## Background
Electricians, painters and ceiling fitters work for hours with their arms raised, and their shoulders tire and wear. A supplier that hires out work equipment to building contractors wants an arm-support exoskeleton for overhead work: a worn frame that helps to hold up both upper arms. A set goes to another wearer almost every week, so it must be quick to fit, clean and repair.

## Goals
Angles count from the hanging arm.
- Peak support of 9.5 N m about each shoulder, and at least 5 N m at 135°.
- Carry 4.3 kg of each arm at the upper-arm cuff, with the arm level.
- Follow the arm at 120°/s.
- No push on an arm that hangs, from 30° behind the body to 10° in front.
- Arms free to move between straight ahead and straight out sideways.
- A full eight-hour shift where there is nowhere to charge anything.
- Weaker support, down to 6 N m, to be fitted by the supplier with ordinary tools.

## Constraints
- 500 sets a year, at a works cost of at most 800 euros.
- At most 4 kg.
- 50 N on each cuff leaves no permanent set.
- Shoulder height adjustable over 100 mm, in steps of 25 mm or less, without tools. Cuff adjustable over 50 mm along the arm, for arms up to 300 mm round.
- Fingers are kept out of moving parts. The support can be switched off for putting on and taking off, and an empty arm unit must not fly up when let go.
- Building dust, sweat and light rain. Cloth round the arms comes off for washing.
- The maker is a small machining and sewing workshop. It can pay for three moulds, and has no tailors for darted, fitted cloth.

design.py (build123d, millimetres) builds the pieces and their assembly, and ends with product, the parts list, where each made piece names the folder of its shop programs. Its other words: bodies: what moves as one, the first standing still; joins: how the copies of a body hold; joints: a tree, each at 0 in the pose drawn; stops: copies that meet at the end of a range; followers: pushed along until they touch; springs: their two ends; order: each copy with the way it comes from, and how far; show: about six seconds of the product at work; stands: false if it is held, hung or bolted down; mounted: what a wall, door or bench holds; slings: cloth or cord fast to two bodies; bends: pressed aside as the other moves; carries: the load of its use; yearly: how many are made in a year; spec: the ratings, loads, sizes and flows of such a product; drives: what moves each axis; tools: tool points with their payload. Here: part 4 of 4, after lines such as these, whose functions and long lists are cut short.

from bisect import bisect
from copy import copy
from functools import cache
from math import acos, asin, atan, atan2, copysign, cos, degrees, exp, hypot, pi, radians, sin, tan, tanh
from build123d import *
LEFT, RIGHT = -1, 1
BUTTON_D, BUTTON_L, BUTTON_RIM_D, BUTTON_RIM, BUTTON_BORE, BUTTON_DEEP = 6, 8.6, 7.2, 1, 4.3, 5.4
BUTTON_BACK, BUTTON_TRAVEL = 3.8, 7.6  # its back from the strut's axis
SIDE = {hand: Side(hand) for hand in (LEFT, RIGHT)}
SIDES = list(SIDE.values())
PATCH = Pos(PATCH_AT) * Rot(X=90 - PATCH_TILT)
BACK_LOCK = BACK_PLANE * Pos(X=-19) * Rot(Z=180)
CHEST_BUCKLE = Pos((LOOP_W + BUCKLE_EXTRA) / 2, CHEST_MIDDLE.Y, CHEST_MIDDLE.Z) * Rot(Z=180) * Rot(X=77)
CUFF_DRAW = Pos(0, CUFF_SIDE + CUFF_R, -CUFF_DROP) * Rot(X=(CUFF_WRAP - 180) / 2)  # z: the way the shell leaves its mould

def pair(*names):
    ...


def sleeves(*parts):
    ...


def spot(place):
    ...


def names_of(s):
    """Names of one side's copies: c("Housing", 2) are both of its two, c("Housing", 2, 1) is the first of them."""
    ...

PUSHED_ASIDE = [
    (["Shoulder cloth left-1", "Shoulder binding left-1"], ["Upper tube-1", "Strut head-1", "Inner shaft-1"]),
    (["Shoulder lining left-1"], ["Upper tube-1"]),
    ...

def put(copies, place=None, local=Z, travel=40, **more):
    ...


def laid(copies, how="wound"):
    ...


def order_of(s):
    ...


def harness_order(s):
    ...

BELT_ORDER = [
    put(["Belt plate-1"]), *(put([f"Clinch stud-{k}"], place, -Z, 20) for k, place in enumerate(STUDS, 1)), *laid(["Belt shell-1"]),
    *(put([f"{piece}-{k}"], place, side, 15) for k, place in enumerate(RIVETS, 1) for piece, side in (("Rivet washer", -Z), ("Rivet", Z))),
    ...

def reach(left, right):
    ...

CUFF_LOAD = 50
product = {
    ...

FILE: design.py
    "springs": [{"copy": f"Button spring-{k}", "from": [f"{s.word} slider", spot(s.button * Pos(Z=-BUTTON_TRAVEL))],
                 "to": [f"{s.word} button", spot(s.button * Pos(Z=BUTTON_DEEP))]} for k, s in enumerate(SIDES, 1)],
    "slings": [
        ["Back strap-1", "right strut", "left strut"],
        ["Anchor tab-4", "right strut", "left strut"], *([f"{name}-1", "belt", "right strut"] for name in pair("Side strap")),
        *([name, f"{s.word} link", f"{s.word} arm"] for s in SIDES for name in names_of(s)[1](*sleeves("Shoulder"))),
        *([name, "belt", f"{s.word} strut"] for s in SIDES for name in names_of(s)[1]("Cover wing", "Cover gusset", "Tether")),
    ],
    "bends": [[cloth, piece] for cloths, pieces in PUSHED_ASIDE for cloth in cloths for piece in pieces],
    "order": [
        *BELT_ORDER, *(step for s in SIDES for step in order_of(s)),
        put(["Back ladder lock-1"], BACK_LOCK), *laid(["Back tab-1", "Back strap-1"], "threaded"), *laid(["Strap keeper-1"]),
        *harness_order(SIDE[LEFT]), put(["Cross patch-1"], PATCH), *harness_order(SIDE[RIGHT]),
        put(["Chest buckle socket-1", "Chest buckle plug-1"], CHEST_BUCKLE), *laid(["Chest strap left-1", "Chest strap right-1"], "threaded"),
        *laid(["Cover floor-1", "Cover middle-1", "Cover wing left-1", "Cover wing right-1", "Cover binding-1", "Cover hem-1", "Cover hem-2"]),
    ],
    "show": [
        {"move": reach((10, 55, 90), (10, 55, 53)), "seconds": 1.2},
        {"move": reach((30, 55, 140), (35, 55, 122)), "seconds": 1.6},
        {"move": reach((38, 58, 132), (5, 52, 110)), "seconds": 1},
        {"move": reach((-10, 50, 125), (40, 55, 118)), "seconds": 1},
        {"move": reach(*((s.inner, s.outer, s.lift) for s in SIDES)), "seconds": 1},
    ],
    # No motor, supply or cable: the only drives are the two gas springs, and the wearer moves every other axis.
    # Nothing controls them: the torque is the top of the cam's curve with the 700 N spring, and the speed is the wearer's
    "drives": [{"joint": f"{s.word} lift", "by": [f"Gas spring rod-{k}", f"Gas spring tube-{k}"], "rated": 9.5, "peak": 9.5, "speed": 120, "brake": False}
               for k, s in enumerate(SIDES, 1)],
    # the share of the wearer's arm that a cuff lifts: 48 N, less the unit's own weight and the seal's friction
    "tools": [{"on": f"Cuff shell-{k}", "at": spot(s.cuff * CUFF_DRAW), "payload_kg": 4.3} for k, s in enumerate(SIDES, 1)],
    "carries": [{"on": [f"Cuff shell-{k}"], "newtons": CUFF_LOAD} for k in (1, 2)],
    "stands": False,
    "mounted": ["Belt lining-1"],  # worn on the hips
    "spec": {"grams": 3100},
}
